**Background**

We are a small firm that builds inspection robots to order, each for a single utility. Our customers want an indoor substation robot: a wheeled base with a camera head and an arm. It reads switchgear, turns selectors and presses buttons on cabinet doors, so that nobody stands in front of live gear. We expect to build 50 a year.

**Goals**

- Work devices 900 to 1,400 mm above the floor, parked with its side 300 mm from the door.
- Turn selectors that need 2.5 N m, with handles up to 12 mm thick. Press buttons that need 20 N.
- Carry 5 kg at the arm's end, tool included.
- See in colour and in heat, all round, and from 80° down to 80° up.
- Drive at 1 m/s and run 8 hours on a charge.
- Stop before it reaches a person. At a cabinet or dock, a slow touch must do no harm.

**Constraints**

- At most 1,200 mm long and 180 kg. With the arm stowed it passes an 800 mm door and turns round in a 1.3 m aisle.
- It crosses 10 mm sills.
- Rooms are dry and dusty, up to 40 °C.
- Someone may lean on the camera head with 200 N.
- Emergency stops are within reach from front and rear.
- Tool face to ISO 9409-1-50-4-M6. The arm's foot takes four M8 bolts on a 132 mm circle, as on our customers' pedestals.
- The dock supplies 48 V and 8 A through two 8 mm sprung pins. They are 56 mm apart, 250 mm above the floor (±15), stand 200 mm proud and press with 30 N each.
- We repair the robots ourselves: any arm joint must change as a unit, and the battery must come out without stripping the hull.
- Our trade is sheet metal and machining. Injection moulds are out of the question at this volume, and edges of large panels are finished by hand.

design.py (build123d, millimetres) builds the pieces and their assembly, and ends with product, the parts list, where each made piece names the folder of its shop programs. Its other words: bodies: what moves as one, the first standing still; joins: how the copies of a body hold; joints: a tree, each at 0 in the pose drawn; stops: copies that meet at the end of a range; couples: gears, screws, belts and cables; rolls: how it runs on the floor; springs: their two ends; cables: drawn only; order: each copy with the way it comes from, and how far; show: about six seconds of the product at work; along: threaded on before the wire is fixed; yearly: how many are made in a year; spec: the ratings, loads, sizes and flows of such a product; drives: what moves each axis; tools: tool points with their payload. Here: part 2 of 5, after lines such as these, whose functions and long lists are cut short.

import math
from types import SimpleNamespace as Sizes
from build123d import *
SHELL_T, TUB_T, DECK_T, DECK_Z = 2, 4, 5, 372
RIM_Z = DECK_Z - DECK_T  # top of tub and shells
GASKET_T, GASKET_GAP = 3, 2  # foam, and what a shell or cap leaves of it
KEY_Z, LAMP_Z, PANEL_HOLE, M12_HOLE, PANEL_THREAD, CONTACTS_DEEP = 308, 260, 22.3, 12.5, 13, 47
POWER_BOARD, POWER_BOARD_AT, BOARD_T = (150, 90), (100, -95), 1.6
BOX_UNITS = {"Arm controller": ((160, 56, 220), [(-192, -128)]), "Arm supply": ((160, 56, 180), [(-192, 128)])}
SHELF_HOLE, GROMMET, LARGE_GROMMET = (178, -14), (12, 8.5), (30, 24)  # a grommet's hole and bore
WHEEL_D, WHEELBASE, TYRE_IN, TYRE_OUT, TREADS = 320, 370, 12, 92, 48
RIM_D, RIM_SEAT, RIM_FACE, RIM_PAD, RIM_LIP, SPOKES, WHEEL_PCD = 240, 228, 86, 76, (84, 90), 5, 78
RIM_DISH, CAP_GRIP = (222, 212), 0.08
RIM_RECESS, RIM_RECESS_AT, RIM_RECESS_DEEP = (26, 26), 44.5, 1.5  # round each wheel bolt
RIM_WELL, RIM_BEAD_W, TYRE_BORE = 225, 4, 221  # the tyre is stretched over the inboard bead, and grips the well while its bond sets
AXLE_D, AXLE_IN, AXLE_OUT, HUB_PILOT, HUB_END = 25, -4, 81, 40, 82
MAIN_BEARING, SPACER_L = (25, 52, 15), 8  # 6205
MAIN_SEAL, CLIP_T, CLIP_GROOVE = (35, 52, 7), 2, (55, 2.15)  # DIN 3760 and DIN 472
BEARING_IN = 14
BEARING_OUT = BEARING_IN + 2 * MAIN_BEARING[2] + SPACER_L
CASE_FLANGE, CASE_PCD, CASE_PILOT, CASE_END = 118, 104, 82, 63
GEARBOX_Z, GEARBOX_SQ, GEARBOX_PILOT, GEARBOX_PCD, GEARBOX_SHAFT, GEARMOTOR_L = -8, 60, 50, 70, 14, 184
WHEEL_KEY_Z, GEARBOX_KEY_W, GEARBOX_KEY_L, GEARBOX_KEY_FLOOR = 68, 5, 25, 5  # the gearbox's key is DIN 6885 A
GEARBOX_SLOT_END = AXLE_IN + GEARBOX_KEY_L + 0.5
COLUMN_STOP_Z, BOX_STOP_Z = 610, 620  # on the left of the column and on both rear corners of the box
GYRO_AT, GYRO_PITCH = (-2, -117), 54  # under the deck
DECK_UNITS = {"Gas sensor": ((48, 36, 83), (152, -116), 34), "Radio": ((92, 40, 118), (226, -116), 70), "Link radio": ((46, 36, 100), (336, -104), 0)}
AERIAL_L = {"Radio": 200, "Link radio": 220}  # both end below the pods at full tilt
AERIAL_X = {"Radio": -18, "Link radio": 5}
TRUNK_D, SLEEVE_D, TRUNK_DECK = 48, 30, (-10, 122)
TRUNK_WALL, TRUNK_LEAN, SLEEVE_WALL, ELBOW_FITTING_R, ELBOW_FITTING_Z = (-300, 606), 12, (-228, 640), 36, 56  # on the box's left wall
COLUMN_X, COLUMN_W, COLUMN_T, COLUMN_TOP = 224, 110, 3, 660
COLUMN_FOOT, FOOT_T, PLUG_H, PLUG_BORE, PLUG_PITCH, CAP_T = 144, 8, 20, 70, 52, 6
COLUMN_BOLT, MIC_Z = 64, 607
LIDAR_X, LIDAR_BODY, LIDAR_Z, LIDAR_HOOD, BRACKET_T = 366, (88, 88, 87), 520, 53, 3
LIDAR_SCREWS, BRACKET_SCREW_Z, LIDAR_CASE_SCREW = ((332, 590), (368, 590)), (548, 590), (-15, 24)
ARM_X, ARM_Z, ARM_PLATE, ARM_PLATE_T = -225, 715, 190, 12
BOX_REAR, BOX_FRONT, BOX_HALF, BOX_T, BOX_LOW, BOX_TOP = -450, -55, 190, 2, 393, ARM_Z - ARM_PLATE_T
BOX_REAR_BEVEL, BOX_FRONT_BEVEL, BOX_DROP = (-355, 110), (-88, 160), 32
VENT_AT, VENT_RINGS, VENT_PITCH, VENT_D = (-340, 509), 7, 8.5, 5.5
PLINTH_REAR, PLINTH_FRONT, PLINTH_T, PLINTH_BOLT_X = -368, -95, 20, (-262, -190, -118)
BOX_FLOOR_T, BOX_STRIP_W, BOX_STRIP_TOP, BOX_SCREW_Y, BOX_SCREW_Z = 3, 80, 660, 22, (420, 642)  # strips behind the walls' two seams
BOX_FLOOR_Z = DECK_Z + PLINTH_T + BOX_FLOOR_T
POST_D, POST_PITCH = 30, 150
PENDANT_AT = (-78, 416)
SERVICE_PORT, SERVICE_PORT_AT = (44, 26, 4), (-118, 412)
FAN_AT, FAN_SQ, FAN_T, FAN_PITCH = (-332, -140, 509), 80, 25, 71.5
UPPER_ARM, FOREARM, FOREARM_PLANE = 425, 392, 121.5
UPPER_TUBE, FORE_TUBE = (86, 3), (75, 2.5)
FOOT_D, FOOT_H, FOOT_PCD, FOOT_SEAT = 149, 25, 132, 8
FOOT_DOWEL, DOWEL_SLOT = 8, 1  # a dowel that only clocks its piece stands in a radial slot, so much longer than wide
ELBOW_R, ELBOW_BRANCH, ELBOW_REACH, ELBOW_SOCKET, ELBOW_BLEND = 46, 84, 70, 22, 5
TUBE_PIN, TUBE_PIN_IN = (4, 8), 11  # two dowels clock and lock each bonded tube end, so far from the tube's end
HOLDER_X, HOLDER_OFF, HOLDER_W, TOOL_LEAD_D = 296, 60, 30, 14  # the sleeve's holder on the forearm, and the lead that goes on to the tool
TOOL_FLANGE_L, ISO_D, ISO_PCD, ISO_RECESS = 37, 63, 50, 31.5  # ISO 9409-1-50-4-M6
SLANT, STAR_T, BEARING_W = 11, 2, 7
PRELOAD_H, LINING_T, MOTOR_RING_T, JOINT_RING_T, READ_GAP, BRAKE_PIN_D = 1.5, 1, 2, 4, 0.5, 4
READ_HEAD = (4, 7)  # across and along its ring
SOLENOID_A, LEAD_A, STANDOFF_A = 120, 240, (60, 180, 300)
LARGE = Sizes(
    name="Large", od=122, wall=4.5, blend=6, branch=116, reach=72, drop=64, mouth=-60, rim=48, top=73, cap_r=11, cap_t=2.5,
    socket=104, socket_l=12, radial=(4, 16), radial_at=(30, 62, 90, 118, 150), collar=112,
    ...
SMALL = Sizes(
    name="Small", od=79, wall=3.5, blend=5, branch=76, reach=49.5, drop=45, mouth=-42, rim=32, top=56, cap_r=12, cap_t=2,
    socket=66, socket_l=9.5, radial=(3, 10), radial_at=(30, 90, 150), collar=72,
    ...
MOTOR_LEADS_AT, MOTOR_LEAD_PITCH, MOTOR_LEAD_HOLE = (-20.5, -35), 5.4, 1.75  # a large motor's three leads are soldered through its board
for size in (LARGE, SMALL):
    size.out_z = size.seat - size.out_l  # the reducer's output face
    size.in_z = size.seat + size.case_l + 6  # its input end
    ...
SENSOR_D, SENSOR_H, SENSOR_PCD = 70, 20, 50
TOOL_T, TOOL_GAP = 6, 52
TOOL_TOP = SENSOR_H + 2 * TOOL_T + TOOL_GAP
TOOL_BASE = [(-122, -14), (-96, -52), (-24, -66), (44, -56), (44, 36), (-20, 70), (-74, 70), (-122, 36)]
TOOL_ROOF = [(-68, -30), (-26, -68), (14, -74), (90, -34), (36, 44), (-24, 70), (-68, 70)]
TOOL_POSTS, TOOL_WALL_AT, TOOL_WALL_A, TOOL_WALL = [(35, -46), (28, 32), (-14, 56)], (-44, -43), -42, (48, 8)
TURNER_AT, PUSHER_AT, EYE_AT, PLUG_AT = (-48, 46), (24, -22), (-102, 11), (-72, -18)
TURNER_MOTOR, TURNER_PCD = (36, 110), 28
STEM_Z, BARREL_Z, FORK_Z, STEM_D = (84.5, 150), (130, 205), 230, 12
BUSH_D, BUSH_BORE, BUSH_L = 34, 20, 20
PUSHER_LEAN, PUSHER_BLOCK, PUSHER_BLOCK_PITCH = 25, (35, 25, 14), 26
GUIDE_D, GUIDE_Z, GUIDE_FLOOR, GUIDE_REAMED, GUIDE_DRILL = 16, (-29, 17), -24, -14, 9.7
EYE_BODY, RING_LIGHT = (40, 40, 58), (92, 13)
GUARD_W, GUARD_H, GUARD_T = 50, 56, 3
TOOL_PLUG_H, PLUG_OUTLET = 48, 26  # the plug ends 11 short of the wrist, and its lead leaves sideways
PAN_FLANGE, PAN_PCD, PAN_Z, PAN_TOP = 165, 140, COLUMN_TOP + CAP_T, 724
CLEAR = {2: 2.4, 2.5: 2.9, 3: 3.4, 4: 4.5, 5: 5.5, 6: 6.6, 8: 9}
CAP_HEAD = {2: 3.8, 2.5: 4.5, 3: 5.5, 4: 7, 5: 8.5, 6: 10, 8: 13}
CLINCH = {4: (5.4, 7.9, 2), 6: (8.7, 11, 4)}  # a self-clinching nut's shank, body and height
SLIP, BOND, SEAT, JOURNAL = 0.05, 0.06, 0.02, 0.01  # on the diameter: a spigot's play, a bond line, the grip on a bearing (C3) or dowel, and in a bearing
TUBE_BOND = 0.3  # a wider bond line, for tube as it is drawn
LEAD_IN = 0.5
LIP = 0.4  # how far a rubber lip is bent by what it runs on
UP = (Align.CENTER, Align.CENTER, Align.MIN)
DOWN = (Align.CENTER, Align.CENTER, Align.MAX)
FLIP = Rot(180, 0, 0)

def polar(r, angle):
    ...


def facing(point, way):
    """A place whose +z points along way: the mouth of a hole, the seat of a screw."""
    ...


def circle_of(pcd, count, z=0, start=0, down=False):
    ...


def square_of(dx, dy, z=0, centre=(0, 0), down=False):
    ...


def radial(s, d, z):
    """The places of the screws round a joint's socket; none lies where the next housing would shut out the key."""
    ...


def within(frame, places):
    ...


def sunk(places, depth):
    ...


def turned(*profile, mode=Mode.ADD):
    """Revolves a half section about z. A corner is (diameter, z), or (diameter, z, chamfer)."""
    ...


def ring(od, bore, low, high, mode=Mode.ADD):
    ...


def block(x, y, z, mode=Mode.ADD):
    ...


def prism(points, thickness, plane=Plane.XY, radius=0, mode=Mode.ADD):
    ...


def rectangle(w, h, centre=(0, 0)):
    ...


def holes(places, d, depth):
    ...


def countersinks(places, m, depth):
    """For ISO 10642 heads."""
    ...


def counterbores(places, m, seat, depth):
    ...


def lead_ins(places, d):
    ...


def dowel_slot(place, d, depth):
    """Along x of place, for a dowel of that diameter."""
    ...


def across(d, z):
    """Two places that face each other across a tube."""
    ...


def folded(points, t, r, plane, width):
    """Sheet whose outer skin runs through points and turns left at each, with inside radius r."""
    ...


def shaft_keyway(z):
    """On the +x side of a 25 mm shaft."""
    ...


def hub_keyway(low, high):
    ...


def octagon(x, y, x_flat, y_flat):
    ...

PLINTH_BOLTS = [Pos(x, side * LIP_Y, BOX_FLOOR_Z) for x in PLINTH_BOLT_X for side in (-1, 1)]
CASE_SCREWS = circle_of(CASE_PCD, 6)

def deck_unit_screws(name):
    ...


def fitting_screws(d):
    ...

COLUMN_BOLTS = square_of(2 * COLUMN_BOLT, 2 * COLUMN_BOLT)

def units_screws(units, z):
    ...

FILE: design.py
def make_grommet(hole, bore, wall):
    with BuildPart() as grommet:
        turned((bore, -wall), (hole + LIP, -wall, 0.5), (hole + LIP, 0), (hole + 5, 0), (hole + 5, 2, 0.8), (bore, 2))
    return grommet.part


def make_sleeve_fitting(d):
    with BuildPart() as fitting:
        turned((0, -DECK_T), (d, -DECK_T, 1), (d, 0), (d + 30, 0), (d + 30, 4), (d + 9, 4), (d + 9, 22, 2), (d + 1, 22), (d + 1, 4), (0, 4))
        holes(fitting_screws(d), CLEAR[4], 4)
    return fitting.part


def make_elbow_fitting(d):
    r, straight = ELBOW_FITTING_R, ELBOW_FITTING_Z - ELBOW_FITTING_R
    with BuildPart() as fitting:
        turned((0, -DECK_T), (d, -DECK_T, 1), (d, 0), (d + 30, 0), (d + 30, 4), (d + 9, 4), (d + 9, straight), (0, straight))
        holes(fitting_screws(d), CLEAR[4], 4)
        with BuildSketch(Plane.XY.offset(straight)):
            Circle(d / 2 + 4.5)
        revolve(axis=Axis((r, 0, straight), (0, 1, 0)), revolution_arc=90)
        with BuildSketch(Plane((r, 0, ELBOW_FITTING_Z), z_dir=(1, 0, 0))):
            Circle(d / 2 + 4.5)
            Circle(d / 2 + 0.5, mode=Mode.SUBTRACT)
        extrude(amount=14)
    return fitting.part


def deck_unit_threads(name):
    _, (x, y), _ = DECK_UNITS[name]
    return [Pos(-x, -y, -RIM_Z) * p for p in deck_unit_screws(name)]


def make_deck_unit(name):
    length, width, height = DECK_UNITS[name][0]
    with BuildPart() as unit:
        prism(rectangle(length, width), height - (0 if name in AERIAL_L else 9), radius=3)
        holes(deck_unit_threads(name), 4, 10)
        if name in AERIAL_L:
            holes([Pos(AERIAL_X[name], 0, height)], 6, 8)
            with Locations(*[(way * (length / 2 - 6), 6 - width / 2, height) for way in (-1, 1)]):
                Cylinder(4, 3, align=UP)  # the lid's screws
    return unit.part


def make_gas_sensor_cap():
    with BuildPart() as cap:
        prism(rectangle(*DECK_UNITS["Gas sensor"][0][:2]), 9, radius=3)
    return cap.part


def make_whip_aerial(length):
    with BuildPart() as aerial:
        turned((0, -6), (6, -6), (6, 0), (20, 0), (20, 10), (10, 18), (6, 38), (11, 42), (11, 52), (3.5, 58), (3.5, length - 8), (5, length - 8), (5, length, 1), (0, length))
    return aerial.part


def make_stub_aerial():
    with BuildPart() as aerial:
        turned((0, -10), (6, -10), (6, 0), (11, 0), (11, 30), (7, 92, 1), (0, 92))
    return aerial.part


GYRO_THREADS = [Pos(way * GYRO_PITCH / 2, 0, 0) for way in (-1, 1)]


def make_gyro():
    with BuildPart() as gyro:
        prism(rectangle(GYRO_PITCH + 14, 36), 22, Plane.XY.offset(-22), 3)
        holes(GYRO_THREADS, 4, 10)
    return gyro.part


# ================================================================ wheels
GEARBOX_SCREWS = circle_of(GEARBOX_PCD, 4, GEARBOX_Z, 45, down=True)


def make_bearing_case():
    od, groove, groove_w = MAIN_BEARING[1] - SEAT, *CLIP_GROOVE
    with BuildPart() as case:
        turned((GEARBOX_PILOT, GEARBOX_Z, 0.5), (CASE_PILOT - 0.2, GEARBOX_Z, 1), (CASE_PILOT - 0.2, 0), (CASE_FLANGE, 0, 0.5), (CASE_FLANGE, 10, 1), (66, 10, 2), (66, CASE_END, 1),
               (od, CASE_END, 1), (od, BEARING_OUT + groove_w), (groove, BEARING_OUT + groove_w), (groove, BEARING_OUT), (od, BEARING_OUT), (od, BEARING_IN),
               (45, BEARING_IN), (45, GEARBOX_Z + 3.5), (GEARBOX_PILOT, GEARBOX_Z + 3.5))
        holes(sunk(CASE_SCREWS, -10), CLEAR[6], 10)
        holes(GEARBOX_SCREWS, 5, 15.5)
    return case.part


def make_axle():
    with BuildPart() as axle:
        turned((GEARBOX_SHAFT, AXLE_IN, 0.5), (31, AXLE_IN, 0.5), (31, BEARING_IN), (AXLE_D + JOURNAL, BEARING_IN), (AXLE_D + JOURNAL, AXLE_OUT, 1), (0, AXLE_OUT), (0, 26), (GEARBOX_SHAFT, 26))
        holes([Pos(0, 0, AXLE_OUT)], 8, 22)
        shaft_keyway(WHEEL_KEY_Z)
        with BuildSketch(Plane.YZ.offset(GEARBOX_KEY_FLOOR)):  # open slot for the gearbox's key
            with Locations((0, AXLE_IN)):
                SlotOverall(2 * (GEARBOX_SLOT_END - AXLE_IN), GEARBOX_KEY_W, rotation=90)
        extrude(amount=12, mode=Mode.SUBTRACT)
    return axle.part


def make_bearing_spacer():
    with BuildPart() as spacer:
        ring(28.5, AXLE_D + 0.2, 0, SPACER_L)
    return spacer.part


def make_hub():
    boss, bore = MAIN_SEAL[0], AXLE_D + SLIP
    with BuildPart() as hub:
        turned((bore, BEARING_OUT, 0.4), (boss, BEARING_OUT, 1), (boss, RIM_PAD - 10), (92, RIM_PAD - 10, 0.5), (92, RIM_PAD, 0.5), (HUB_PILOT - SLIP, RIM_PAD), (HUB_PILOT - SLIP, HUB_END, 0.5), (bore, HUB_END, 0.4))
        hub_keyway(BEARING_OUT, HUB_END)
        holes(circle_of(WHEEL_PCD, SPOKES, RIM_PAD, 180 / SPOKES), 6, 10)
    return hub.part


RIM_INSIDE = [(100, RIM_PAD), (104, RIM_PAD + 3), (206, RIM_PAD + 3), (212, RIM_PAD), (216, TYRE_IN + 2)]  # as cast
BEAD_Z = TYRE_IN + 2 + RIM_BEAD_W
WHEEL_BOLTS = circle_of(WHEEL_PCD, SPOKES, RIM_FACE - RIM_RECESS_DEEP, 180 / SPOKES)


def make_rim():
    with BuildPart() as rim:
        turned((HUB_PILOT, RIM_PAD, 0.5), *RIM_INSIDE, (RIM_SEAT, TYRE_IN + 2, 1), (RIM_SEAT, BEAD_Z), (RIM_WELL, BEAD_Z), (RIM_WELL, RIM_LIP[0]), (RIM_D, RIM_LIP[0]), (RIM_D, RIM_LIP[1], 2),
               (RIM_DISH[0], RIM_LIP[1]), (RIM_DISH[1], RIM_FACE), (HUB_PILOT, RIM_FACE, 0.5))
        with BuildSketch(Plane.XY.offset(RIM_PAD)) as windows:
            for k in range(SPOKES):
                with Locations(Rot(0, 0, k * 360 / SPOKES)):
                    Polygon((50, 0), (95, -29), (95, 29), align=None)
                with Locations(Rot(0, 0, (k + 0.5) * 360 / SPOKES)):
                    Polygon(*rectangle(26, 16, (74, 0)), align=None)
            fillet(windows.vertices(), 4.5)
        extrude(amount=RIM_LIP[1] - RIM_PAD, mode=Mode.SUBTRACT)
        with BuildSketch(Plane.XY.offset(RIM_FACE)):
            with PolarLocations(RIM_RECESS_AT, SPOKES, 180 / SPOKES):
                RectangleRounded(*RIM_RECESS, 4.5)
        extrude(amount=-RIM_RECESS_DEEP, mode=Mode.SUBTRACT)
        holes(WHEEL_BOLTS, CLEAR[6], RIM_FACE - RIM_PAD)
    return rim.part


def make_hub_cap():
    with BuildPart() as cap:
        turned((34, HUB_END + 0.5), (HUB_PILOT + CAP_GRIP, HUB_END + 0.5, 0.4), (HUB_PILOT + CAP_GRIP, RIM_FACE), (62, RIM_FACE), (62, RIM_FACE + 3), (50, RIM_FACE + 8), (0, RIM_FACE + 8), (0, RIM_FACE + 5), (34, RIM_FACE + 5))
    return cap.part


def make_tyre():
    r, bore, bead = WHEEL_D / 2, TYRE_BORE / 2, RIM_SEAT / 2
    with BuildPart() as tyre:
        with BuildSketch(Plane.XZ) as section:
            Polygon((bore, BEAD_Z), (bead, BEAD_Z), (bead, TYRE_IN + 2), (bead + 16, TYRE_IN), (r, TYRE_IN), (r, TYRE_OUT), (bead + 16, TYRE_OUT), (RIM_D / 2 + 0.5, RIM_LIP[1] - 2),
                    (RIM_D / 2 + 0.5, RIM_LIP[0]), (bore, RIM_LIP[0]), align=None)
            fillet(section.vertices().group_by(Axis.X)[-1], 16)
        revolve(axis=Axis.Z)
        middle = (TYRE_IN + TYRE_OUT) / 2
        ring(WHEEL_D + 2, WHEEL_D - 6, middle - 2, middle + 2, Mode.SUBTRACT)
        with BuildSketch(Plane.XY.offset(middle + 8)) as outer_grooves:  # straight grooves that draw from a two-part mould
            with PolarLocations(r, TREADS):
                Rectangle(14, 4)
        with BuildSketch(Plane.XY.offset(TYRE_IN)) as inner_grooves:
            with PolarLocations(r, TREADS, 180 / TREADS):
                Rectangle(14, 4)
        for grooves in (outer_grooves, inner_grooves):
            extrude(grooves.sketch, TYRE_OUT - middle - 8, mode=Mode.SUBTRACT)
        with Locations(*circle_of(RIM_SEAT + 42, TREADS // 2, TYRE_IN)):  # cells that let it spring, open inboard
            Cone(12, 10.5, TYRE_OUT - TYRE_IN - 14, align=UP, mode=Mode.SUBTRACT)
    return tyre.part


def make_wheel_gearmotor():
    face, half = GEARBOX_Z, GEARBOX_SQ / 2
    with BuildPart() as drive:
        prism(octagon(half, half, half - 3, half - 3), 8, Plane.XY.offset(face - 8))
        turned((0, face - 70), (58, face - 70), (58, face - 8), (GEARBOX_PILOT - 0.03, face - 8), (GEARBOX_PILOT - 0.03, face + 3, 0.5), (0, face + 3))
        prism(octagon(half, half, 12, 12), GEARMOTOR_L - 70, Plane.XY.offset(face - GEARMOTOR_L))
        block((-9, 9), (half, half + 9), (face - 150, face - 110))  # plugs for power, brake and encoder
        holes(sunk(GEARBOX_SCREWS, -8), CLEAR[5], 8)
        holes([Pos(0, 0, face + 3)], GEARBOX_SHAFT + 0.2, 30)
    return drive.part


def make_wheel_gearmotor_shaft():
    with BuildPart() as shaft:
        turned((0, GEARBOX_Z - 26.8), (GEARBOX_SHAFT - 0.02, GEARBOX_Z - 26.8), (GEARBOX_SHAFT - 0.02, GEARBOX_Z + 30, 0.5), (0, GEARBOX_Z + 30))
        with BuildSketch(Plane.YZ.offset(GEARBOX_KEY_FLOOR)):
            with Locations((0, AXLE_IN + GEARBOX_KEY_L / 2)):
                SlotOverall(GEARBOX_KEY_L, GEARBOX_KEY_W - 0.02, rotation=90)
        extrude(amount=4)
    return shaft.part


# ================================================================ controller box and pedestal
BOX_SKIN = [(BOX_REAR, -0.25), (BOX_REAR, -BOX_REAR_BEVEL[1]), (BOX_REAR_BEVEL[0], -BOX_HALF), (BOX_FRONT_BEVEL[0], -BOX_HALF), (BOX_FRONT, -BOX_FRONT_BEVEL[1]), (BOX_FRONT, -0.25)]
POSTS = square_of(POST_PITCH, POST_PITCH, centre=(ARM_X, 0))
BOX_SCREWS = [facing((x, side * BOX_SCREW_Y, z), (way, 0, 0)) for x, way in ((BOX_REAR, -1), (BOX_FRONT, 1)) for side in (-1, 1) for z in BOX_SCREW_Z]
PENDANT = facing((BOX_REAR, *PENDANT_AT), (-1, 0, 0))
SERVICE_PORT_FRAME = Plane(origin=(SERVICE_PORT_AT[0], -BOX_HALF, SERVICE_PORT_AT[1]), x_dir=(1, 0, 0), z_dir=(0, -1, 0)).location
BOX_STOPS = {side: facing(((BOX_REAR + BOX_REAR_BEVEL[0]) / 2, side * (BOX_HALF + BOX_REAR_BEVEL[1]) / 2, BOX_STOP_Z), (BOX_REAR_BEVEL[1] - BOX_HALF, side * (BOX_REAR_BEVEL[0] - BOX_REAR), 0)) for side in (-1, 1)}
TRUNK_PORT = Plane(origin=(TRUNK_WALL[0], BOX_HALF, TRUNK_WALL[1]), x_dir=(0, 0, 1), z_dir=(0, 1, 0)).location * Rot(0, 0, TRUNK_LEAN)
SLEEVE_PORT = Plane(origin=(SLEEVE_WALL[0], BOX_HALF, SLEEVE_WALL[1]), x_dir=(1, 0, 0), z_dir=(0, 1, 0)).location
WALL_ELBOWS = (("Trunk elbow", TRUNK_D, TRUNK_PORT), ("Sleeve fitting", SLEEVE_D, SLEEVE_PORT))
FAN_FRAME = Pos(*FAN_AT) * Rot(90, 0, 0)
FAN_FOOT_SCREWS = [Pos(FAN_AT[0] + way * 16, FAN_AT[1] + 22, BOX_FLOOR_Z + BOX_T) for way in (-1, 1)]
FOOT_BOLTS = circle_of(FOOT_PCD, 4, 0, 45)
FOOT_DOWELS = circle_of(FOOT_PCD, 2)


def make_plinth():
    with BuildPart() as plinth:
        prism(rectangle(PLINTH_FRONT - PLINTH_REAR, 2 * BOX_HALF - 4, ((PLINTH_FRONT + PLINTH_REAR) / 2, 0)), PLINTH_T, Plane.XY.offset(DECK_Z), 10)
        for size, spot in (((200, 104), (ARM_X - 5, 0)), *(((136, 56), spots[0]) for _, spots in BOX_UNITS.values())):
            prism(rectangle(*size, spot), PLINTH_T, Plane.XY.offset(DECK_Z), 15, Mode.SUBTRACT)
        holes(PLINTH_BOLTS, CLEAR[6], PLINTH_T + BOX_FLOOR_T)
        counterbores([Pos(0, 0, DECK_Z) * p * FLIP for p in POSTS], 8, 9, PLINTH_T)
        holes(sunk(units_screws(BOX_UNITS, BOX_FLOOR_Z) + FAN_FOOT_SCREWS, BOX_FLOOR_T + BOX_T), 4, 12)
    return plinth.part


def make_box_floor():
    rear, front, low, play = BOX_REAR + BOX_T, BOX_FRONT - BOX_T, BOX_FLOOR_Z - BOX_FLOOR_T, BOX_T + 1
    half = [(rear + 10, -BOX_REAR_BEVEL[1] + 1), (BOX_REAR_BEVEL[0] + 2, play - BOX_HALF), (BOX_FRONT_BEVEL[0] - 2, play - BOX_HALF), (front - 10, 1 - BOX_FRONT_BEVEL[1])]
    with BuildPart() as floor:
        prism(half + [(x, -y) for x, y in reversed(half)], BOX_FLOOR_T, Plane.XY.offset(low))
        folded([(rear, BOX_STRIP_TOP), (rear, low), (front, low), (front, BOX_STRIP_TOP)], BOX_FLOOR_T, 4, Plane.XZ.offset(-BOX_STRIP_W / 2), BOX_STRIP_W)
        holes(PLINTH_BOLTS, CLEAR[6], BOX_FLOOR_T)
        holes(sunk(POSTS, -BOX_FLOOR_Z), CLEAR[8], BOX_FLOOR_T)
        holes([Pos(ARM_X, 0, BOX_FLOOR_Z)], 40, BOX_FLOOR_T)  # cooling air from the hull
        holes(units_screws(BOX_UNITS, BOX_FLOOR_Z) + FAN_FOOT_SCREWS, CLEAR[4], BOX_FLOOR_T + BOX_T)
        holes(BOX_SCREWS, CLINCH[4][0], BOX_FLOOR_T + BOX_T)
    return floor.part


def make_post():
    length = BOX_TOP - BOX_T - BOX_FLOOR_Z
    with BuildPart() as post:
        Cylinder(POST_D / 2, length, align=UP)
        holes([FLIP, Pos(0, 0, length)], 8, 26)
    return post.part


def vent_holes(side):
    """A hexagonal field that runs over the corner."""
    corner = Vector(BOX_REAR_BEVEL[0], side * BOX_HALF, VENT_AT[1])
    back = (Vector(BOX_REAR, side * BOX_REAR_BEVEL[1], VENT_AT[1]) - corner).normalized()
    places = []
    for row in range(-VENT_RINGS, VENT_RINGS + 1):
        count = 2 * VENT_RINGS + 1 - abs(row)
        for k in range(count):
            along, up = VENT_AT[0] - corner.X + (k - (count - 1) / 2) * VENT_PITCH, Vector(0, 0, row * VENT_PITCH * math.sqrt(0.75))
            if along > 9.5:  # no holes in the bend
                places.append(facing(corner + Vector(along, 0, 0) + up, (0, side, 0)))
            elif along < -9.5:
                places.append(facing(corner - back * along + up, (side * back.Y, -side * back.X, 0)))
    return places


def make_box_wall(side):
    """Four screws free it, and it draws off sideways from under the lid."""
    skin = BOX_SKIN if side < 0 else [(x, -y) for x, y in reversed(BOX_SKIN)]
    top = BOX_TOP - BOX_T - 0.8
    corner, rear = Vector(BOX_REAR_BEVEL[0], side * BOX_HALF, top), Vector(BOX_REAR, side * BOX_REAR_BEVEL[1], top)
    back, run = (rear - corner).normalized(), (rear - corner).length
    bevel = Plane(origin=corner, x_dir=back, z_dir=back.cross(Vector(0, 0, 1)))
    with BuildPart() as wall:
        folded(skin, BOX_T, BOX_T, Plane.XY.offset(BOX_LOW), top - BOX_LOW)
        prism([(2, 0), (2, -1), (run - 2, -BOX_DROP - 0.3), (run + 5, -BOX_DROP - 0.3), (run + 5, 0)], 10, bevel.offset(-5), mode=Mode.SUBTRACT)
        block((BOX_REAR, BOX_REAR + BOX_T + 0.1), (0, side * BOX_REAR_BEVEL[1]), (top - BOX_DROP - 0.3, top), Mode.SUBTRACT)
        holes(vent_holes(side), VENT_D, BOX_T + 0.5)
        holes(BOX_SCREWS, CLEAR[4], BOX_T)
        holes([PENDANT, BOX_STOPS[side]], PANEL_HOLE, BOX_T + 0.5)
        holes([SERVICE_PORT_FRAME], M12_HOLE, BOX_T)
        for _, d, port in WALL_ELBOWS:
            holes([port], d + 1, BOX_T)
            holes(within(port, fitting_screws(d)), CLEAR[4], BOX_T + 4)
    return wall.part


def make_box_lid():
    (crest, rear_half), (front_bevel, front_half) = BOX_REAR_BEVEL, BOX_FRONT_BEVEL
    down = Vector(BOX_REAR - crest, 0, -BOX_DROP)
    slope = Plane(origin=(crest, 0, BOX_TOP), x_dir=down, z_dir=down.cross(Vector(0, -1, 0)))
    with BuildPart() as lid:
        folded([(BOX_FRONT, BOX_TOP), (crest, BOX_TOP), (BOX_REAR, BOX_TOP - BOX_DROP)], BOX_T, BOX_T, Plane.XZ.offset(-BOX_HALF), 2 * BOX_HALF)
        for side in (-1, 1):
            prism([(front_bevel, side * BOX_HALF), (BOX_FRONT, side * BOX_HALF), (BOX_FRONT, side * front_half)], BOX_T, Plane.XY.offset(BOX_TOP - BOX_T), mode=Mode.SUBTRACT)
            prism([(2, side * BOX_HALF), (down.length + 1, side * BOX_HALF), (down.length + 1, side * rear_half)], 10, slope.offset(-5), mode=Mode.SUBTRACT)
        holes(sunk(POSTS, -BOX_TOP), CLEAR[8], BOX_T)
        holes([Pos(ARM_X, 0, BOX_TOP)], FOOT_PCD + 14, BOX_T)  # clears the tips of the foot's bolts
    return lid.part


def make_arm_plate():
    with BuildPart() as plate:
        prism(rectangle(ARM_PLATE, ARM_PLATE), ARM_PLATE_T, Plane.XY.offset(-ARM_PLATE_T), 8)
        holes([Pos()], 40, ARM_PLATE_T)
        holes(square_of(POST_PITCH, POST_PITCH), CLEAR[8], ARM_PLATE_T)
        holes(FOOT_BOLTS, 8, ARM_PLATE_T)
        holes(FOOT_DOWELS, FOOT_DOWEL - SEAT, ARM_PLATE_T)
    return plate.part


def make_fan_bracket():
    x, y, z = FAN_AT
    with BuildPart() as bracket:
        folded([(y, z + FAN_SQ / 2 + 4), (y, BOX_FLOOR_Z), (y + 32, BOX_FLOOR_Z)], BOX_T, BOX_T, Plane.YZ.offset(x - FAN_SQ / 2 - 4), FAN_SQ + 8)
        holes([FAN_FRAME], FAN_SQ - 4, BOX_T)
        holes(within(FAN_FRAME, square_of(FAN_PITCH, FAN_PITCH)), CLEAR[4], BOX_T)
        holes(FAN_FOOT_SCREWS, CLEAR[4], BOX_T)
    return bracket.part


def make_fan():
    with BuildPart() as fan:
        prism(rectangle(FAN_SQ, FAN_SQ), FAN_T, radius=4)
        ring(FAN_SQ - 3.6, 35, 0, FAN_T, Mode.SUBTRACT)
        with Locations((0, 0, 1.5)):
            with PolarLocations(28, 4):
                Box(23, 4, 3)
        with Locations(*[Rot(0, 0, k * 360 / 7) * Pos(26, 0, 14) * Rot(40, 0, 0) for k in range(7)]):
            Box(20, 20, 1.2)
        holes(square_of(FAN_PITCH, FAN_PITCH, FAN_T), CLEAR[4], FAN_T)
    return fan.part


# ================================================================ column and lidar
COLUMN_LOW = DECK_Z + FOOT_T
PLUG_W = COLUMN_W - 2 * COLUMN_T - 0.4


def plug_screws(z, half):
    return [facing((way * PLUG_PITCH / 2, side * half, z), (0, side, 0)) for side in (-1, 1) for way in (-1, 1)]


COLUMN_SCREWS = plug_screws(COLUMN_LOW + PLUG_H / 2, COLUMN_W / 2) + plug_screws(COLUMN_TOP - PLUG_H / 2, COLUMN_W / 2)
MICROPHONE = facing((0, -COLUMN_W / 2, MIC_Z), (0, -1, 0))
COLUMN_STOP = facing((0, COLUMN_W / 2, COLUMN_STOP_Z), (0, 1, 0))
BRACKET_SCREWS = [facing((COLUMN_W / 2 + BRACKET_T, side * 26, z), (1, 0, 0)) for side in (-1, 1) for z in BRACKET_SCREW_Z]
LIDAR_SIDE_SCREWS = [facing((x - COLUMN_X, side * (LIDAR_BODY[1] / 2 + BRACKET_T), z), (0, side, 0)) for side in (-1, 1) for x, z in LIDAR_SCREWS]
LIDAR_FRAME = Pos(LIDAR_X - COLUMN_X, 0, LIDAR_Z)
LIDAR_THREADS = within(LIDAR_FRAME.inverse(), sunk(LIDAR_SIDE_SCREWS, BRACKET_T))


def make_column():
    with BuildPart() as column:
        prism(rectangle(COLUMN_W, COLUMN_W), COLUMN_TOP - COLUMN_LOW, Plane.XY.offset(COLUMN_LOW), 2 * COLUMN_T)
        prism(rectangle(COLUMN_W - 2 * COLUMN_T, COLUMN_W - 2 * COLUMN_T), COLUMN_TOP - COLUMN_LOW, Plane.XY.offset(COLUMN_LOW), COLUMN_T, Mode.SUBTRACT)
        holes(COLUMN_SCREWS, CLEAR[5], COLUMN_T)
        holes(BRACKET_SCREWS, CLEAR[5], COLUMN_T + BRACKET_T)
        holes([MICROPHONE], M12_HOLE, COLUMN_T)
        holes([COLUMN_STOP], PANEL_HOLE, COLUMN_T)
    return column.part


def column_plug(part):
    prism(rectangle(PLUG_W, PLUG_W), PLUG_H, radius=6)
    chamfer(part.edges().group_by(Axis.Z)[-1], 2 * LEAD_IN)
    Hole(PLUG_BORE / 2)
    holes(plug_screws(PLUG_H / 2, PLUG_W / 2), 5, 15)


def make_column_foot():
    with BuildPart() as foot:
        prism(rectangle(COLUMN_FOOT, COLUMN_FOOT), FOOT_T, Plane.XY.offset(-FOOT_T), 8)
        column_plug(foot)
        holes(COLUMN_BOLTS, CLEAR[8], FOOT_T)
    return foot.part


def make_column_cap():
    with BuildPart() as cap:
        Cylinder(PAN_FLANGE / 2, CAP_T, align=DOWN)
        column_plug(cap)
        holes(circle_of(PAN_PCD, 4), 6, CAP_T)
    return cap.part


def make_lidar_bracket(side):
    back, half, low, top, tip = COLUMN_W / 2, LIDAR_BODY[1] / 2 + BRACKET_T, LIDAR_Z + 13, LIDAR_Z + 82, LIDAR_X - COLUMN_X + 18
    with BuildPart() as bracket:
        folded([(tip, side * half), (back, side * half), (back, side * 12)][::side], BRACKET_T, 4, Plane.XY.offset(low), top - low)
        prism([(tip - 56, low), (tip, low), (tip, low + 58)], 2 * half, Plane.XZ.offset(-half), mode=Mode.SUBTRACT)
        holes(BRACKET_SCREWS + LIDAR_SIDE_SCREWS, CLEAR[5], BRACKET_T)
    return bracket.part

def make_lidar_body():
    with BuildPart() as lidar:
        prism(rectangle(*LIDAR_BODY[:2]), LIDAR_BODY[2], radius=3)
        holes(LIDAR_THREADS, 5, 10)
        case_screws = within(Pos(LIDAR_CASE_SCREW[0], 0, 0), across(LIDAR_BODY[1], LIDAR_CASE_SCREW[1]))
        holes(case_screws, 8, 3)
        with Locations(*sunk(case_screws, 3)):
            Cylinder(2.75, 2, align=UP)
    return lidar.part


def make_lidar_hood():
    low = LIDAR_BODY[2]
    with BuildPart() as hood:
        turned((0, low), (66, low), (80, low + LIDAR_HOOD - 16), (83, low + LIDAR_HOOD - 16), (83, low + LIDAR_HOOD, 5), (0, low + LIDAR_HOOD))
    return hood.part


def make_lidar_plug():
    with BuildPart() as plug:
        block((-42, -16), (-20, 20), (-22, 0))
        block((-66, -24), (-16, 16), (-46, -22))
    return plug.part


# ================================================================ arm joints
def slant(s):
    """The plane on which housing and cap meet."""
    return Plane(Pos(0, 0, s.rim) * Rot(0, -SLANT, 0))


def branch_frame(s):
    """On the branch's face, z pointing out."""
    return Pos(s.reach, 0, 0) * Rot(0, 90, 0)


def socket_screws(s):
    return radial(s, s.branch, -s.socket_l / 2)


def post_places(s, z):
    return [Pos(*polar(s.post_r, a), z) for a in STANDOFF_A]


def solenoid_screws(s):
    return [Rot(0, 0, SOLENOID_A) * Pos(s.solenoid_r, way * (s.solenoid[1] / 2 + 2.8), s.web_top + 1.5) for way in (-1, 1)]


def make_housing_skin(s, low, high, reach):
    """Barrel and branch, blended where they meet."""
    with BuildPart() as skin:
        with Locations(Pos(0, 0, low - s.blend) * Rot(0, 0, 180)):
            Cylinder(s.od / 2, high - low + s.blend, align=UP)
        with Locations(Rot(0, 90, 0) * Rot(0, 0, 90)):
            Cylinder(s.branch / 2, reach, align=UP)
        fillet(skin.edges().filter_by(GeomType.BSPLINE), s.blend)
        split(bisect_by=Plane.XY.offset(low))
    return skin.part


def make_housing_room(s, high, reach, stock=0):
    """The cored room round the motor sleeve, which carries the cables from branch to cap."""
    with BuildPart() as room:
        turned((0, s.ring_top), (s.od - 2 * s.wall, s.ring_top), (s.od - 2 * s.wall, high), (0, high))
        fillet(room.edges().filter_by(GeomType.CIRCLE).sort_by(Axis.Z)[0], 2)
        with Locations(Rot(0, 90, 0) * Rot(0, 0, 90)):
            Cylinder(s.socket / 2 - 2.5, reach, align=UP)
        turned((0, s.mouth), (s.od - 1, s.mouth), (s.od - 1, s.ring_top - 0.5), (s.sleeve, s.ring_top - 0.5), (s.sleeve, s.web_top + stock), (0, s.web_top + stock), mode=Mode.SUBTRACT)
    return room.part


def housing_bores(s):
    """From the mouth: the seats of reducer, stator and rear bearing, as (diameter, depth to z). The reducer locates the rotor, so the rear bearing floats."""
    od = s.bearing[1]
    return [(s.flange + 0.4, s.seat), (s.case + 0.02, s.seat + s.case_l + 0.5), (s.stator + BOND, s.shoulder), (s.stator - s.coil_rim, s.web), (od + 0.02, s.web + BEARING_W + PRELOAD_H), (od - 6, s.web_top)]


def housing_seats(s):
    """The three fitted bores, as (diameter, mouth, floor)."""
    bores = housing_bores(s)
    return [(bores[k][0], bores[k - 1][1], bores[k][1]) for k in (1, 2, 4)]


def make_housing(s):
    with BuildPart() as housing:
        add(make_housing_skin(s, s.mouth, s.top, s.reach))
        split(bisect_by=slant(s), keep=Keep.BOTTOM)
        add(make_housing_room(s, s.top, s.reach + 1), mode=Mode.SUBTRACT)
        for d, z in housing_bores(s):
            holes([Pos(0, 0, s.mouth) * FLIP], d, z - s.mouth)
        for d, mouth, _ in housing_seats(s):
            lead_ins([Pos(0, 0, mouth) * FLIP], d)
        holes([branch_frame(s)], s.socket, s.socket_l)
        lead_ins([branch_frame(s)], s.socket)
        countersinks(within(branch_frame(s), socket_screws(s)), s.radial[0], (s.branch - s.socket) / 2 + 1)
        holes(circle_of(s.pcd, s.screws, s.seat, down=True), s.m, s.ring_top - s.seat + 1)
        holes(post_places(s, s.web_top), s.post[0], s.web_top - s.web - 1.5)
        holes(sunk(solenoid_screws(s), 1.5), 2.5, s.web_top - s.web - 1.5)
        holes([Pos(*polar(s.lead_r, LEAD_A), s.web_top)], s.lead_d, s.web_top - s.web + 2)
    return housing.part


def cap_dome(s, inset, mode):
    r, top = s.od / 2 - inset, s.top - inset
    with BuildSketch(Plane.XZ) as half:
        with BuildLine():
            Polyline((0, top), (0, 0), (r, 0), (r, top - 3))
            TangentArc((0, top), (r, top - 3), tangent=(1, 0))
        make_face()
        fillet(half.vertices().group_by(Axis.X)[-1].sort_by(Axis.Y)[-1], s.cap_r - inset)
    revolve(half.sketch, Axis.Z, mode=mode)


def cap_seat(s):
    """Where the heads of the cap's screws bear."""
    return s.board_z + BOARD_T + s.post[2] + 3


def make_cap(s):
    m, low = s.post[0], cap_seat(s) - 3
    with BuildPart() as cap:
        cap_dome(s, 0, Mode.ADD)
        cap_dome(s, s.cap_t, Mode.SUBTRACT)
        split(bisect_by=slant(s).offset(GASKET_GAP), keep=Keep.TOP)
        with Locations(*post_places(s, low)):
            Cylinder(CAP_HEAD[m] / 2 + 2, s.top - 2.6 - low, align=UP)
        counterbores(post_places(s, s.top), m, s.top - cap_seat(s), s.top - low)
    return cap.part


def make_cap_gasket(s):
    stretch = 1 / math.cos(math.radians(SLANT))
    with BuildPart() as gasket:
        with BuildSketch():
            Ellipse((s.od / 2 - 0.2) * stretch, s.od / 2 - 0.2)
            Ellipse((s.od / 2 - s.wall) * stretch, s.od / 2 - s.wall, mode=Mode.SUBTRACT)
        extrude(amount=GASKET_T)
    return gasket.part


def flange_seat(s):
    """Where the heads of the output flange's screws bear."""
    return s.spigot_end + s.m + 0.5


def make_output_flange(s):
    lip, bore = s.mouth + 1, s.tube_bearing[0]
    with BuildPart() as flange:
        turned((bore, s.spigot_end, 0.4), (s.socket - SLIP, s.spigot_end, 0.6), (s.socket - SLIP, -s.drop), (s.collar, -s.drop), (s.collar, lip, 0.6), (s.case + 2, lip, 0.4),
               (s.case + 2, s.out_z + 2), (s.out_d + 0.03, s.out_z + 2, 0.4), (s.out_d + 0.03, s.out_z), (bore, s.out_z, 0.4))
        counterbores(circle_of(s.out_pcd, s.screws, s.spigot_end, down=True), s.m, flange_seat(s) - s.spigot_end, s.out_z - s.spigot_end)
        holes(radial(s, s.socket, -s.drop - s.socket_l / 2), s.radial[0], s.radial[1] - 1.5)
    return flange.part


def make_joint_seal(s):
    """It is bonded to the output flange; its lip runs on the housing's mouth."""
    od, gap = s.branch + 2, s.drop + s.mouth
    with BuildPart() as seal:
        turned((s.collar, 0), (od, 0), (od, gap + LIP), (od - 1.6, gap + LIP), (od - 3, gap - 1), (s.collar, gap - 1))
    return seal.part


def make_cable_tube(s):
    """Pressed into the output flange up to its shoulder, and guided by a bearing just under the encoder's ring."""
    (od, bore, seat), shoulder = s.tube, s.tube_top - JOINT_RING_T
    spigot, journal = s.tube_bearing[0] + 0.04, s.tube_bearing[0] - JOURNAL
    with BuildPart() as tube:
        turned((bore, s.spigot_end), (spigot, s.spigot_end, 0.4), (spigot, s.out_z), (od, s.out_z), (od, s.shaft_top - 1), (journal, s.shaft_top - 1), (journal, shoulder, 0.2),
               (seat - 0.02, shoulder), (seat - 0.02, s.tube_top, 0.3), (bore, s.tube_top))
    return tube.part


def rotor_screw_holes(s, low, high):
    holes(circle_of(s.in_pcd, 6, high), s.in_screw[0] + 0.3, high - low)


def make_rotor_shaft(s):
    seat, journal, low, rotor = s.rotor_bore - BOND, s.bearing[0] + JOURNAL, s.in_z - 3, s.shoulder - s.stack - 2
    step = [(seat, s.web - 2), (journal + 3, s.web - 2), (journal + 3, s.web)] if seat > journal + 3 else [(seat, s.web)]
    with BuildPart() as shaft:
        turned((s.in_d + 0.03, low, 0.4), (s.rotor_bore + 5, low, 0.4), (s.rotor_bore + 5, rotor), (seat, rotor), *step, (journal, s.web), (journal, s.shaft_top, 0.4),
               (s.hollow, s.shaft_top), (s.hollow, s.in_z), (s.in_d + 0.03, s.in_z))
        rotor_screw_holes(s, s.in_z, s.shaft_top)
    return shaft.part


def make_brake_hub(s):
    """The star turns on its pilot, pressed onto the lining by a wave spring; the motor's encoder ring is the spring's abutment."""
    low, face, top, (_, od, width) = s.shaft_top - 1, s.star_z - LINING_T, s.hub_top + MOTOR_RING_T - 0.5, s.tube_bearing
    socket, flange, spigot, seat = s.bearing[0] + SLIP, 2 * s.star[0] - 1, s.ring_bore - SLIP, od - JOURNAL  # a light grip on the thin ring
    with BuildPart() as hub:
        turned((seat, s.shaft_top, 0.3), (socket, s.shaft_top), (socket, low, 0.3), (flange, low), (flange, face), (s.pilot, face), (s.pilot, s.hub_top, 0.3), (spigot, s.hub_top), (spigot, top, 0.3),
               (od - 2.4, top), (od - 2.4, s.shaft_top + width), (seat, s.shaft_top + width))
        rotor_screw_holes(s, s.shaft_top, s.hub_top)
    return hub.part


def make_brake_star(s):
    root, tip = s.star
    with BuildPart() as star:
        with BuildSketch():
            Circle(root)
            with PolarLocations((root + tip) / 2 - 1, 6, 30):
                RectangleRounded(tip - root + 2, root / 4, 0.5)
            Circle(s.pilot / 2 + 0.15, mode=Mode.SUBTRACT)
        extrude(amount=STAR_T)
    return star.part


def make_motor_ring(s):
    with BuildPart() as disc:
        ring(s.motor_ring, s.ring_bore, 0, MOTOR_RING_T)
        rotor_screw_holes(s, 0, MOTOR_RING_T)
    return disc.part


def joint_ring_screw(s):
    """On the side where the board's parts are low."""
    return facing((0, -s.board_hole / 2 - 5.5, JOINT_RING_T / 2), (0, -1, 0))


def make_joint_ring(s):
    mouth = joint_ring_screw(s)
    with BuildPart() as disc:
        ring(-2 * mouth.position.Y, s.tube[2], 0, JOINT_RING_T)
        holes([mouth], 2.5, -mouth.position.Y)
    return disc.part


def make_joint_board(s):
    with BuildPart() as board:
        ring(s.board, s.board_hole, 0, BOARD_T)
        block((s.board / 2 - 4, s.board), (-s.board, s.board), (0, BOARD_T), Mode.SUBTRACT)  # way for the cable from the branch
        holes(post_places(s, BOARD_T), s.post[0] + 0.2, BOARD_T)
        if s is LARGE:
            holes([Pos(*MOTOR_LEADS_AT) * Pos(0, k * MOTOR_LEAD_PITCH, BOARD_T) for k in (-1, 0, 1)], MOTOR_LEAD_HOLE, BOARD_T)
    return board.part


def make_reducer_case(s):
    with BuildPart() as case:
        low, high, bore = s.out_z + 2.5, s.seat + s.case_l, s.hollow + 5
        turned((s.out_d + 0.2, low), (s.case, low, 0.6), (s.case, s.seat - s.flange_t), (s.flange, s.seat - s.flange_t), (s.flange, s.seat), (s.case, s.seat), (s.case, high, 0.8),
               (bore, high), (bore, s.seat - 2), (s.out_d + 0.2, s.seat - 2))
        holes(circle_of(s.pcd, s.screws, s.seat), CLEAR[s.m], s.flange_t)
    return case.part


def make_reducer_output(s):
    with BuildPart() as output:
        turned((s.hollow + 5, s.out_z), (s.out_d, s.out_z, 0.4), (s.out_d, s.seat - 2.1), (s.hollow + 5, s.seat - 2.1))
        holes(circle_of(s.out_pcd, s.screws, s.out_z, down=True), s.m, 2.5 * s.m)
    return output.part


def make_reducer_input(s):
    with BuildPart() as shaft:
        collar = s.seat + s.case_l + 0.1
        turned((s.hollow, s.out_z + 1), (s.hollow + 4.8, s.out_z + 1), (s.hollow + 4.8, collar), (s.in_d, collar), (s.in_d, s.in_z, 0.4), (s.hollow, s.in_z))
        holes(circle_of(s.in_pcd, 6, s.in_z), s.in_screw[0], 5.5)
    return shaft.part


def make_stator(s):
    with BuildPart() as stack:
        ring(s.stator, s.gap_d, s.shoulder - s.stack, s.shoulder)
        with Locations((0, 0, s.shoulder - s.stack / 2)):
            with PolarLocations(s.gap_d / 2, 18):
                Box(2.4, 1.2, s.stack, mode=Mode.SUBTRACT)
    return stack.part


def make_windings(s):
    outer, inner, edge = s.stator - 2 * s.coil_rim, s.gap_d + 2.6, 0.3 * s.coil
    with BuildPart() as windings:
        for root, way in ((s.shoulder, 1), (s.shoulder - s.stack, -1)):
            turned((inner, root), (outer, root), (outer, root + way * s.coil, edge), (inner, root + way * s.coil, edge))
    return windings.part


def make_rotor(s):
    with BuildPart() as rotor:
        ring(s.gap_d - 1.2, s.rotor_bore, s.shoulder - s.stack - 2, s.shoulder + 2)
        with Locations((0, 0, s.shoulder - s.stack / 2)):
            with PolarLocations(s.gap_d / 2, 20):
                Box(5, 0.5, s.stack + 4, mode=Mode.SUBTRACT)  # between the magnets
    return rotor.part


def solenoid_span(s):
    return s.star[1] + 1, s.star[1] + 1 + s.solenoid[0]


def make_solenoid(s):
    (near, far), (_, width, height) = solenoid_span(s), s.solenoid
    with BuildPart() as coil:
        block((near, far), (-width / 2, width / 2), (0, height))
        block((s.solenoid_r - 2.8, s.solenoid_r + 2.8), (-width / 2 - 5.4, width / 2 + 5.4), (0, 1.5))
        holes(within(Pos(0, 0, -s.web_top) * Rot(0, 0, -SOLENOID_A), solenoid_screws(s)), CLEAR[2.5], 1.5)
        holes([facing((near, 0, height / 2), (-1, 0, 0))], BRAKE_PIN_D + 0.1, far - near - 2)
    return coil.part


def make_brake_pin(s):
    """Drawn back, as it is under power; its spring drives it between the star's teeth."""
    near, far = solenoid_span(s)
    with BuildPart() as pin:
        with Locations(facing((near - 0.4, 0, s.solenoid[2] / 2), (1, 0, 0))):
            Cylinder(BRAKE_PIN_D / 2, far - near - 1.6, align=UP)
    return pin.part


def make_read_head(height):
    with BuildPart() as head:
        Box(*READ_HEAD, height, align=UP)
    return head.part


# ================================================================ arm links
def make_foot():
    s = LARGE
    with BuildPart() as foot:
        turned((60, 0, 0.5), (FOOT_D, 0, 0.5), (FOOT_D, FOOT_SEAT), (s.branch, FOOT_H - 11), (s.branch, FOOT_H), (s.socket, FOOT_H, 0.4), (s.socket, FOOT_H - s.socket_l), (60, FOOT_H - s.socket_l, 0.5))
        holes(sunk(FOOT_BOLTS, -FOOT_H), 8.5, FOOT_H)
        holes(sunk(FOOT_BOLTS, -FOOT_H), 14, FOOT_H - FOOT_SEAT)
        locating, clocking = sunk(FOOT_DOWELS, -FOOT_H)
        holes([locating], FOOT_DOWEL + SEAT, FOOT_H)
        dowel_slot(clocking, FOOT_DOWEL, FOOT_H)
        countersinks(sunk_socket(s, FOOT_H), s.radial[0], (s.branch - s.socket) / 2 + 1)
    return foot.part


def sunk_socket(s, z):
    return within(Pos(0, 0, z), socket_screws(s))


TUBE_END_SEAT, WRIST_END_SEAT, TUBE_END_D = 4, 6, 96
UPPER_END_PINS = across(TUBE_END_D, TUBE_END_SEAT + TUBE_PIN_IN)
WRIST_END_PINS = across(FORE_TUBE[0], WRIST_END_SEAT + TUBE_PIN_IN)
HOLDER_SCREW = facing((8, -FORE_TUBE[0] / 2 - 7.5, 0), (1, 0, 0))
ELBOW_MOUTH = Pos(ELBOW_REACH, 0, 0) * Rot(0, 90, 0)
ELBOW_PINS = within(ELBOW_MOUTH, across(ELBOW_BRANCH, TUBE_PIN_IN - ELBOW_SOCKET))


def make_upper_tube_end():
    s, bore = LARGE, UPPER_TUBE[0] + TUBE_BOND
    with BuildPart() as end:
        turned((88, 0.5 - s.socket_l, 0.5), (s.socket - SLIP, 0.5 - s.socket_l, 0.6), (s.socket - SLIP, 0), (s.branch, 0), (s.branch, 5), (TUBE_END_D, 12), (TUBE_END_D, 18), (94, 24, 1), (bore, 24, 0.6),
               (bore, TUBE_END_SEAT), (78, TUBE_END_SEAT), (78, 0), (88, 0))
        holes(radial(s, s.socket, -s.socket_l / 2), s.radial[0], 9)
        holes(UPPER_END_PINS, TUBE_PIN[0] - SEAT, TUBE_PIN[1])
    return end.part


def make_pinned_tube(od, wall, length):
    with BuildPart() as tube:
        ring(od, od - 2 * wall, 0, length)
        holes(across(od, TUBE_PIN_IN) + across(od, length - TUBE_PIN_IN), TUBE_PIN[0] + 0.1, TUBE_PIN[1])
    return tube.part


def make_upper_tube():
    return make_pinned_tube(*UPPER_TUBE, UPPER_ARM - 2 * (LARGE.reach + TUBE_END_SEAT))


ELBOW_FACE = FOREARM_PLANE - LARGE.drop


def elbow_body(inset, top, reach):
    """The elbow's skin, or with inset its cored room."""
    r = ELBOW_R - inset
    with BuildSketch(Plane.XZ.rotated((0, 0, 180))) as half:
        big = LARGE.branch / 2 if not inset else LARGE.socket / 2 - 2.5
        Polygon((0, -r), (r, -r), (r, 20), (big, 42), (big, top), (0, top), align=None)
        fillet([corner for row in half.vertices().group_by(Axis.Y)[1:3] for corner in row], 12)
        fillet(half.vertices().group_by(Axis.Y)[0].sort_by(Axis.X)[-1], 30 - inset)
    revolve(half.sketch, Axis.Z)
    with Locations(Rot(0, 90, 0) * Rot(0, 0, 90)):
        Cylinder(ELBOW_BRANCH / 2 if not inset else FORE_TUBE[0] / 2 - 3, reach, align=UP)
    if not inset:
        fillet(edges().filter_by(GeomType.BSPLINE), ELBOW_BLEND)


def make_elbow_room(top, reach):
    with BuildPart() as room:
        elbow_body(5, top, reach)
    return room.part


def make_elbow():
    s = LARGE
    with BuildPart() as elbow:
        elbow_body(0, ELBOW_FACE, ELBOW_REACH)
        add(make_elbow_room(ELBOW_FACE + 1, ELBOW_REACH + 1), mode=Mode.SUBTRACT)
        holes([Pos(0, 0, ELBOW_FACE)], s.socket, s.socket_l)
        lead_ins([Pos(0, 0, ELBOW_FACE)], s.socket)
        holes([ELBOW_MOUTH], FORE_TUBE[0] + TUBE_BOND, ELBOW_SOCKET)
        lead_ins([ELBOW_MOUTH], FORE_TUBE[0] + TUBE_BOND)
        holes(ELBOW_PINS, TUBE_PIN[0] - SEAT, TUBE_PIN[1])
        countersinks(sunk_socket(s, ELBOW_FACE), s.radial[0], (s.branch - s.socket) / 2 + 1)
    return elbow.part


def make_fore_tube():
    return make_pinned_tube(*FORE_TUBE, FOREARM - SMALL.reach - WRIST_END_SEAT - ELBOW_REACH + ELBOW_SOCKET)


def make_wrist_tube_end():
    s, plug = SMALL, FORE_TUBE[0] - 2 * FORE_TUBE[1] - TUBE_BOND
    with BuildPart() as end:
        turned((54, 0.5 - s.socket_l, 0.5), (s.socket - SLIP, 0.5 - s.socket_l, 0.6), (s.socket - SLIP, 0), (s.branch, 0), (s.branch, WRIST_END_SEAT), (plug, WRIST_END_SEAT), (plug, 26, 1), (63, 26, 0.5), (63, 8), (54, 3))
        holes(radial(s, s.socket, -s.socket_l / 2), s.radial[0], 7)
        holes(WRIST_END_PINS, TUBE_PIN[0] - SEAT, TUBE_PIN[1])
    return end.part


def make_sleeve_holder():
    """A slit collar on the forearm, with the sleeve's end in its eye."""
    r, half, screw = FORE_TUBE[0] / 2, HOLDER_W / 2, HOLDER_SCREW.position
    with BuildPart() as holder:
        ring(2 * r + 6, 2 * r, -half, half)
        block((r + 0.5, HOLDER_OFF), (-12, 12), (-half, half))
        block((-screw.X, screw.X), (screw.Y - 5, -r - 1), (-6, 6))
        block((-0.75, 0.75), (screw.Y - 5, 0), (-half, half), Mode.SUBTRACT)
        holes([HOLDER_SCREW], 4, 2 * screw.X)
        holes([HOLDER_SCREW], CLEAR[4], screw.X)
        with Locations(Pos(HOLDER_OFF, 0, 0) * Rot(90, 0, 0)):
            Cylinder(SLEEVE_D / 2 + 4, HOLDER_W)
            Hole(SLEEVE_D / 2, HOLDER_W)
    return holder.part


ISO_SCREWS = circle_of(ISO_PCD, 4, 0, 45)
ISO_DOWEL = Pos(0, ISO_PCD / 2, 0)
TOOL_SOCKET = facing((SMALL.branch / 2, 0, 16 - TOOL_FLANGE_L), (1, 0, 0))


def make_tool_flange():
    s, back = SMALL, -TOOL_FLANGE_L
    with BuildPart() as flange:
        turned((s.socket, back, 0.4), (s.branch, back), (s.branch, back + 23), (ISO_D, back + 29), (ISO_D, 0, 0.5), (ISO_RECESS, 0, 0.4), (ISO_RECESS, -6), (24, -6), (24, back + 21),
               (56, back + 21), (56, back + s.socket_l), (s.socket, back + s.socket_l))
        holes(ISO_SCREWS, 6, 12)
        holes([ISO_DOWEL], 6 - SEAT, 8)
        holes([TOOL_SOCKET], 8, 11)
        countersinks(radial(s, s.branch, back + s.socket_l / 2), s.radial[0], (s.branch - s.socket) / 2 + 1)
    return flange.part


def make_tool_socket():
    with BuildPart() as socket:
        turned((0, -9), (8, -9), (8, 0), (11, 0), (11, 3), (9, 3), (9, 10, 0.5), (6, 10), (6, 5), (0, 5))
    return socket.part


# ================================================================ tool
SENSOR_THREADS = circle_of(SENSOR_PCD, 4, SENSOR_H)
TOOL_FLOOR, TOOL_CEILING = SENSOR_H + TOOL_T, TOOL_TOP - TOOL_T
WALL_FRAME = Pos(*TOOL_WALL_AT) * Rot(0, 0, TOOL_WALL_A)
WALL_SCREWS = [Pos(way * (TOOL_WALL[0] / 2 - 9), 0, 0) for way in (-1, 1)]
TOOL_TIES = [Pos(*spot) for spot in TOOL_POSTS] + within(WALL_FRAME, WALL_SCREWS)
TURNER_SCREWS = circle_of(TURNER_PCD, 4, 0, 45)
EYE_SCREWS = [Pos(0, way * 12, 0) * FLIP for way in (-1, 1)]
TOOL_BOX, TOOL_BOX_AT = (44, 20, 20), (4, -46)
TOOL_BOX_SCREWS = [Pos(way * 14, 0, 0) * FLIP for way in (-1, 1)]
PLUG_SCREWS = [Pos(way * 14, 0, 0) for way in (-1, 1)]
PUSHER_FOOT, LEAN = Pos(*PUSHER_AT, TOOL_TOP), Rot(PUSHER_LEAN, 0, 0)
PUSHER_BLOCK_SCREWS = [Pos(way * PUSHER_BLOCK_PITCH / 2, 0, 0) * FLIP for way in (-1, 1)]


def make_force_sensor():
    with BuildPart() as sensor:
        turned((14, -4), (ISO_RECESS - 0.03, -4, 0.5), (ISO_RECESS - 0.03, 0), (SENSOR_D, 0, 0.5), (SENSOR_D, 9), (SENSOR_D - 2, 9), (SENSOR_D - 2, 11), (SENSOR_D, 11), (SENSOR_D, SENSOR_H, 0.5), (14, SENSOR_H))
        counterbores(sunk(ISO_SCREWS, -SENSOR_H), 6, SENSOR_H - 8, SENSOR_H)
        holes(SENSOR_THREADS, 5, 9)
        dowel_slot(ISO_DOWEL * Rot(0, 0, 90) * FLIP, 6, 6)  # the pilot centres it
    return sensor.part


def make_tool_base():
    with BuildPart() as base:
        prism(TOOL_BASE, TOOL_T, Plane.XY.offset(SENSOR_H), 5)
        top = Pos(0, 0, TOOL_FLOOR)
        countersinks(sunk(SENSOR_THREADS, -TOOL_T), 5, TOOL_T)
        holes([top * Pos(*TURNER_AT)], TURNER_MOTOR[0] + 1, TOOL_T)
        holes([top, top * Pos(*PLUG_AT)], GROMMET[0], TOOL_T)
        countersinks([Pos(0, 0, SENSOR_H) * p * FLIP for p in TOOL_TIES], 4, TOOL_T)
        holes(within(Pos(*EYE_AT, SENSOR_H), EYE_SCREWS) + within(Pos(*TOOL_BOX_AT, SENSOR_H), TOOL_BOX_SCREWS), CLEAR[3], TOOL_T)
        countersinks(within(top * Pos(*PLUG_AT), PLUG_SCREWS), 3, TOOL_T)
    return base.part


def make_tool_roof():
    with BuildPart() as roof:
        prism(TOOL_ROOF, TOOL_T, Plane.XY.offset(TOOL_CEILING), 3)
        top = Pos(0, 0, TOOL_TOP)
        countersinks(within(top, TOOL_TIES), 4, TOOL_T)
        holes([top * Pos(*TURNER_AT)], 19, TOOL_T)
        holes(within(top * Pos(*TURNER_AT), TURNER_SCREWS), CLEAR[3], TOOL_T)
        holes(within(PUSHER_FOOT * Pos(0, 0, -TOOL_T), PUSHER_BLOCK_SCREWS), CLEAR[3], TOOL_T)
        with BuildSketch(Plane(PUSHER_FOOT)):  # way for the leaning guide
            with Locations((0, TOOL_T / 2 * math.tan(math.radians(PUSHER_LEAN)))):
                SlotOverall(GUIDE_D + TOOL_T, GUIDE_D + 1, rotation=90)
        extrude(amount=-TOOL_T, mode=Mode.SUBTRACT)
    return roof.part


def make_tool_post():
    with BuildPart() as post:
        Cylinder(5, TOOL_GAP, align=UP)
        holes([FLIP, Pos(0, 0, TOOL_GAP)], 4, 14)
    return post.part


def make_tool_wall():
    with BuildPart() as wall:
        Box(*TOOL_WALL, TOOL_GAP, align=UP)
        holes([p * FLIP for p in WALL_SCREWS] + sunk(WALL_SCREWS, -TOOL_GAP), 4, 14)
    return wall.part


def make_plug_guard():
    with BuildPart() as guard:
        folded([(18, 0), (-32, 0), (-32, -GUARD_H)], GUARD_T, GUARD_T, Plane.YZ.offset(-GUARD_W / 2), GUARD_W)
        holes(PLUG_SCREWS, CLEAR[3], GUARD_T)
        holes([Pos()], 12, GUARD_T)
    return guard.part


def make_tool_plug():
    with BuildPart() as plug:
        prism(rectangle(40, 34), TOOL_PLUG_H, Plane.XY.offset(-TOOL_PLUG_H), 5)
        chamfer(plug.edges().group_by(Axis.Z)[0], 3)
        with Locations(facing((0, 0, PLUG_OUTLET / 2 + 3 - TOOL_PLUG_H), (0, 1, 0))):
            Cylinder(PLUG_OUTLET / 2 - 2, PLUG_OUTLET + 4, align=UP)
        holes(PLUG_SCREWS, 3, 8)
    return plug.part


def make_tool_controller():
    with BuildPart() as box:
        prism(rectangle(*TOOL_BOX[:2]), TOOL_BOX[2], radius=2)
        holes(TOOL_BOX_SCREWS, 3, 8)
    return box.part


def make_wrist_camera():
    with BuildPart() as camera:
        prism(rectangle(*EYE_BODY[:2]), EYE_BODY[2] - 18, radius=3)
        turned((0, EYE_BODY[2] - 18), (36, EYE_BODY[2] - 18), (36, EYE_BODY[2]), (0, EYE_BODY[2]))
        holes(EYE_SCREWS, 3, 8)
    return camera.part


def make_ring_light_case():
    low, (d, height) = EYE_BODY[2] + 1, RING_LIGHT
    with BuildPart() as case:
        turned((0, low - 1), (40, low - 1), (40, low), (d - 16, low), (d - 16, low + 4), (d, low + 4), (d, low + height - 2), (34, low + height - 2), (34, low + height + 1), (18, low + height + 1), (18, low + height - 2), (0, low + height - 2))
    return case.part


def make_ring_light_face():
    with BuildPart() as face:
        top = EYE_BODY[2] + 1 + RING_LIGHT[1]
        ring(RING_LIGHT[0] - 2, 34, top - 2, top)
    return face.part


def make_small_gearmotor(d, length, shaft, screws, m, boss=None):
    with BuildPart() as motor:
        turned((0, -length), (d - 0.4, -length, 1), (d - 0.4, -0.36 * length), (d, -0.36 * length), (d, 0), *([(boss, 0), (boss, 2.5), (0, 2.5)] if boss else [(0, 0)]))
        holes([Pos(0, 0, 3)], shaft + 0.1, 13)
        holes(screws, m, 2.4 * m)
    return motor.part


def make_flatted_shaft(d, length, flat):
    with BuildPart() as shaft:
        turned((0, -9.9), (d - 0.02, -9.9), (d - 0.02, length, 0.3), (0, length))
        block((flat - d / 2, d), (-d, d), (0.25 * length, length), Mode.SUBTRACT)
    return shaft.part


STEM_SCREW = facing((BUSH_BORE / 2, 0, TOOL_TOP + 8), (1, 0, 0))
TURNER_PINS = [facing((11, 0, z), (1, 0, 0)) for z in (STEM_Z[1] - 6, BARREL_Z[1] - 10)]
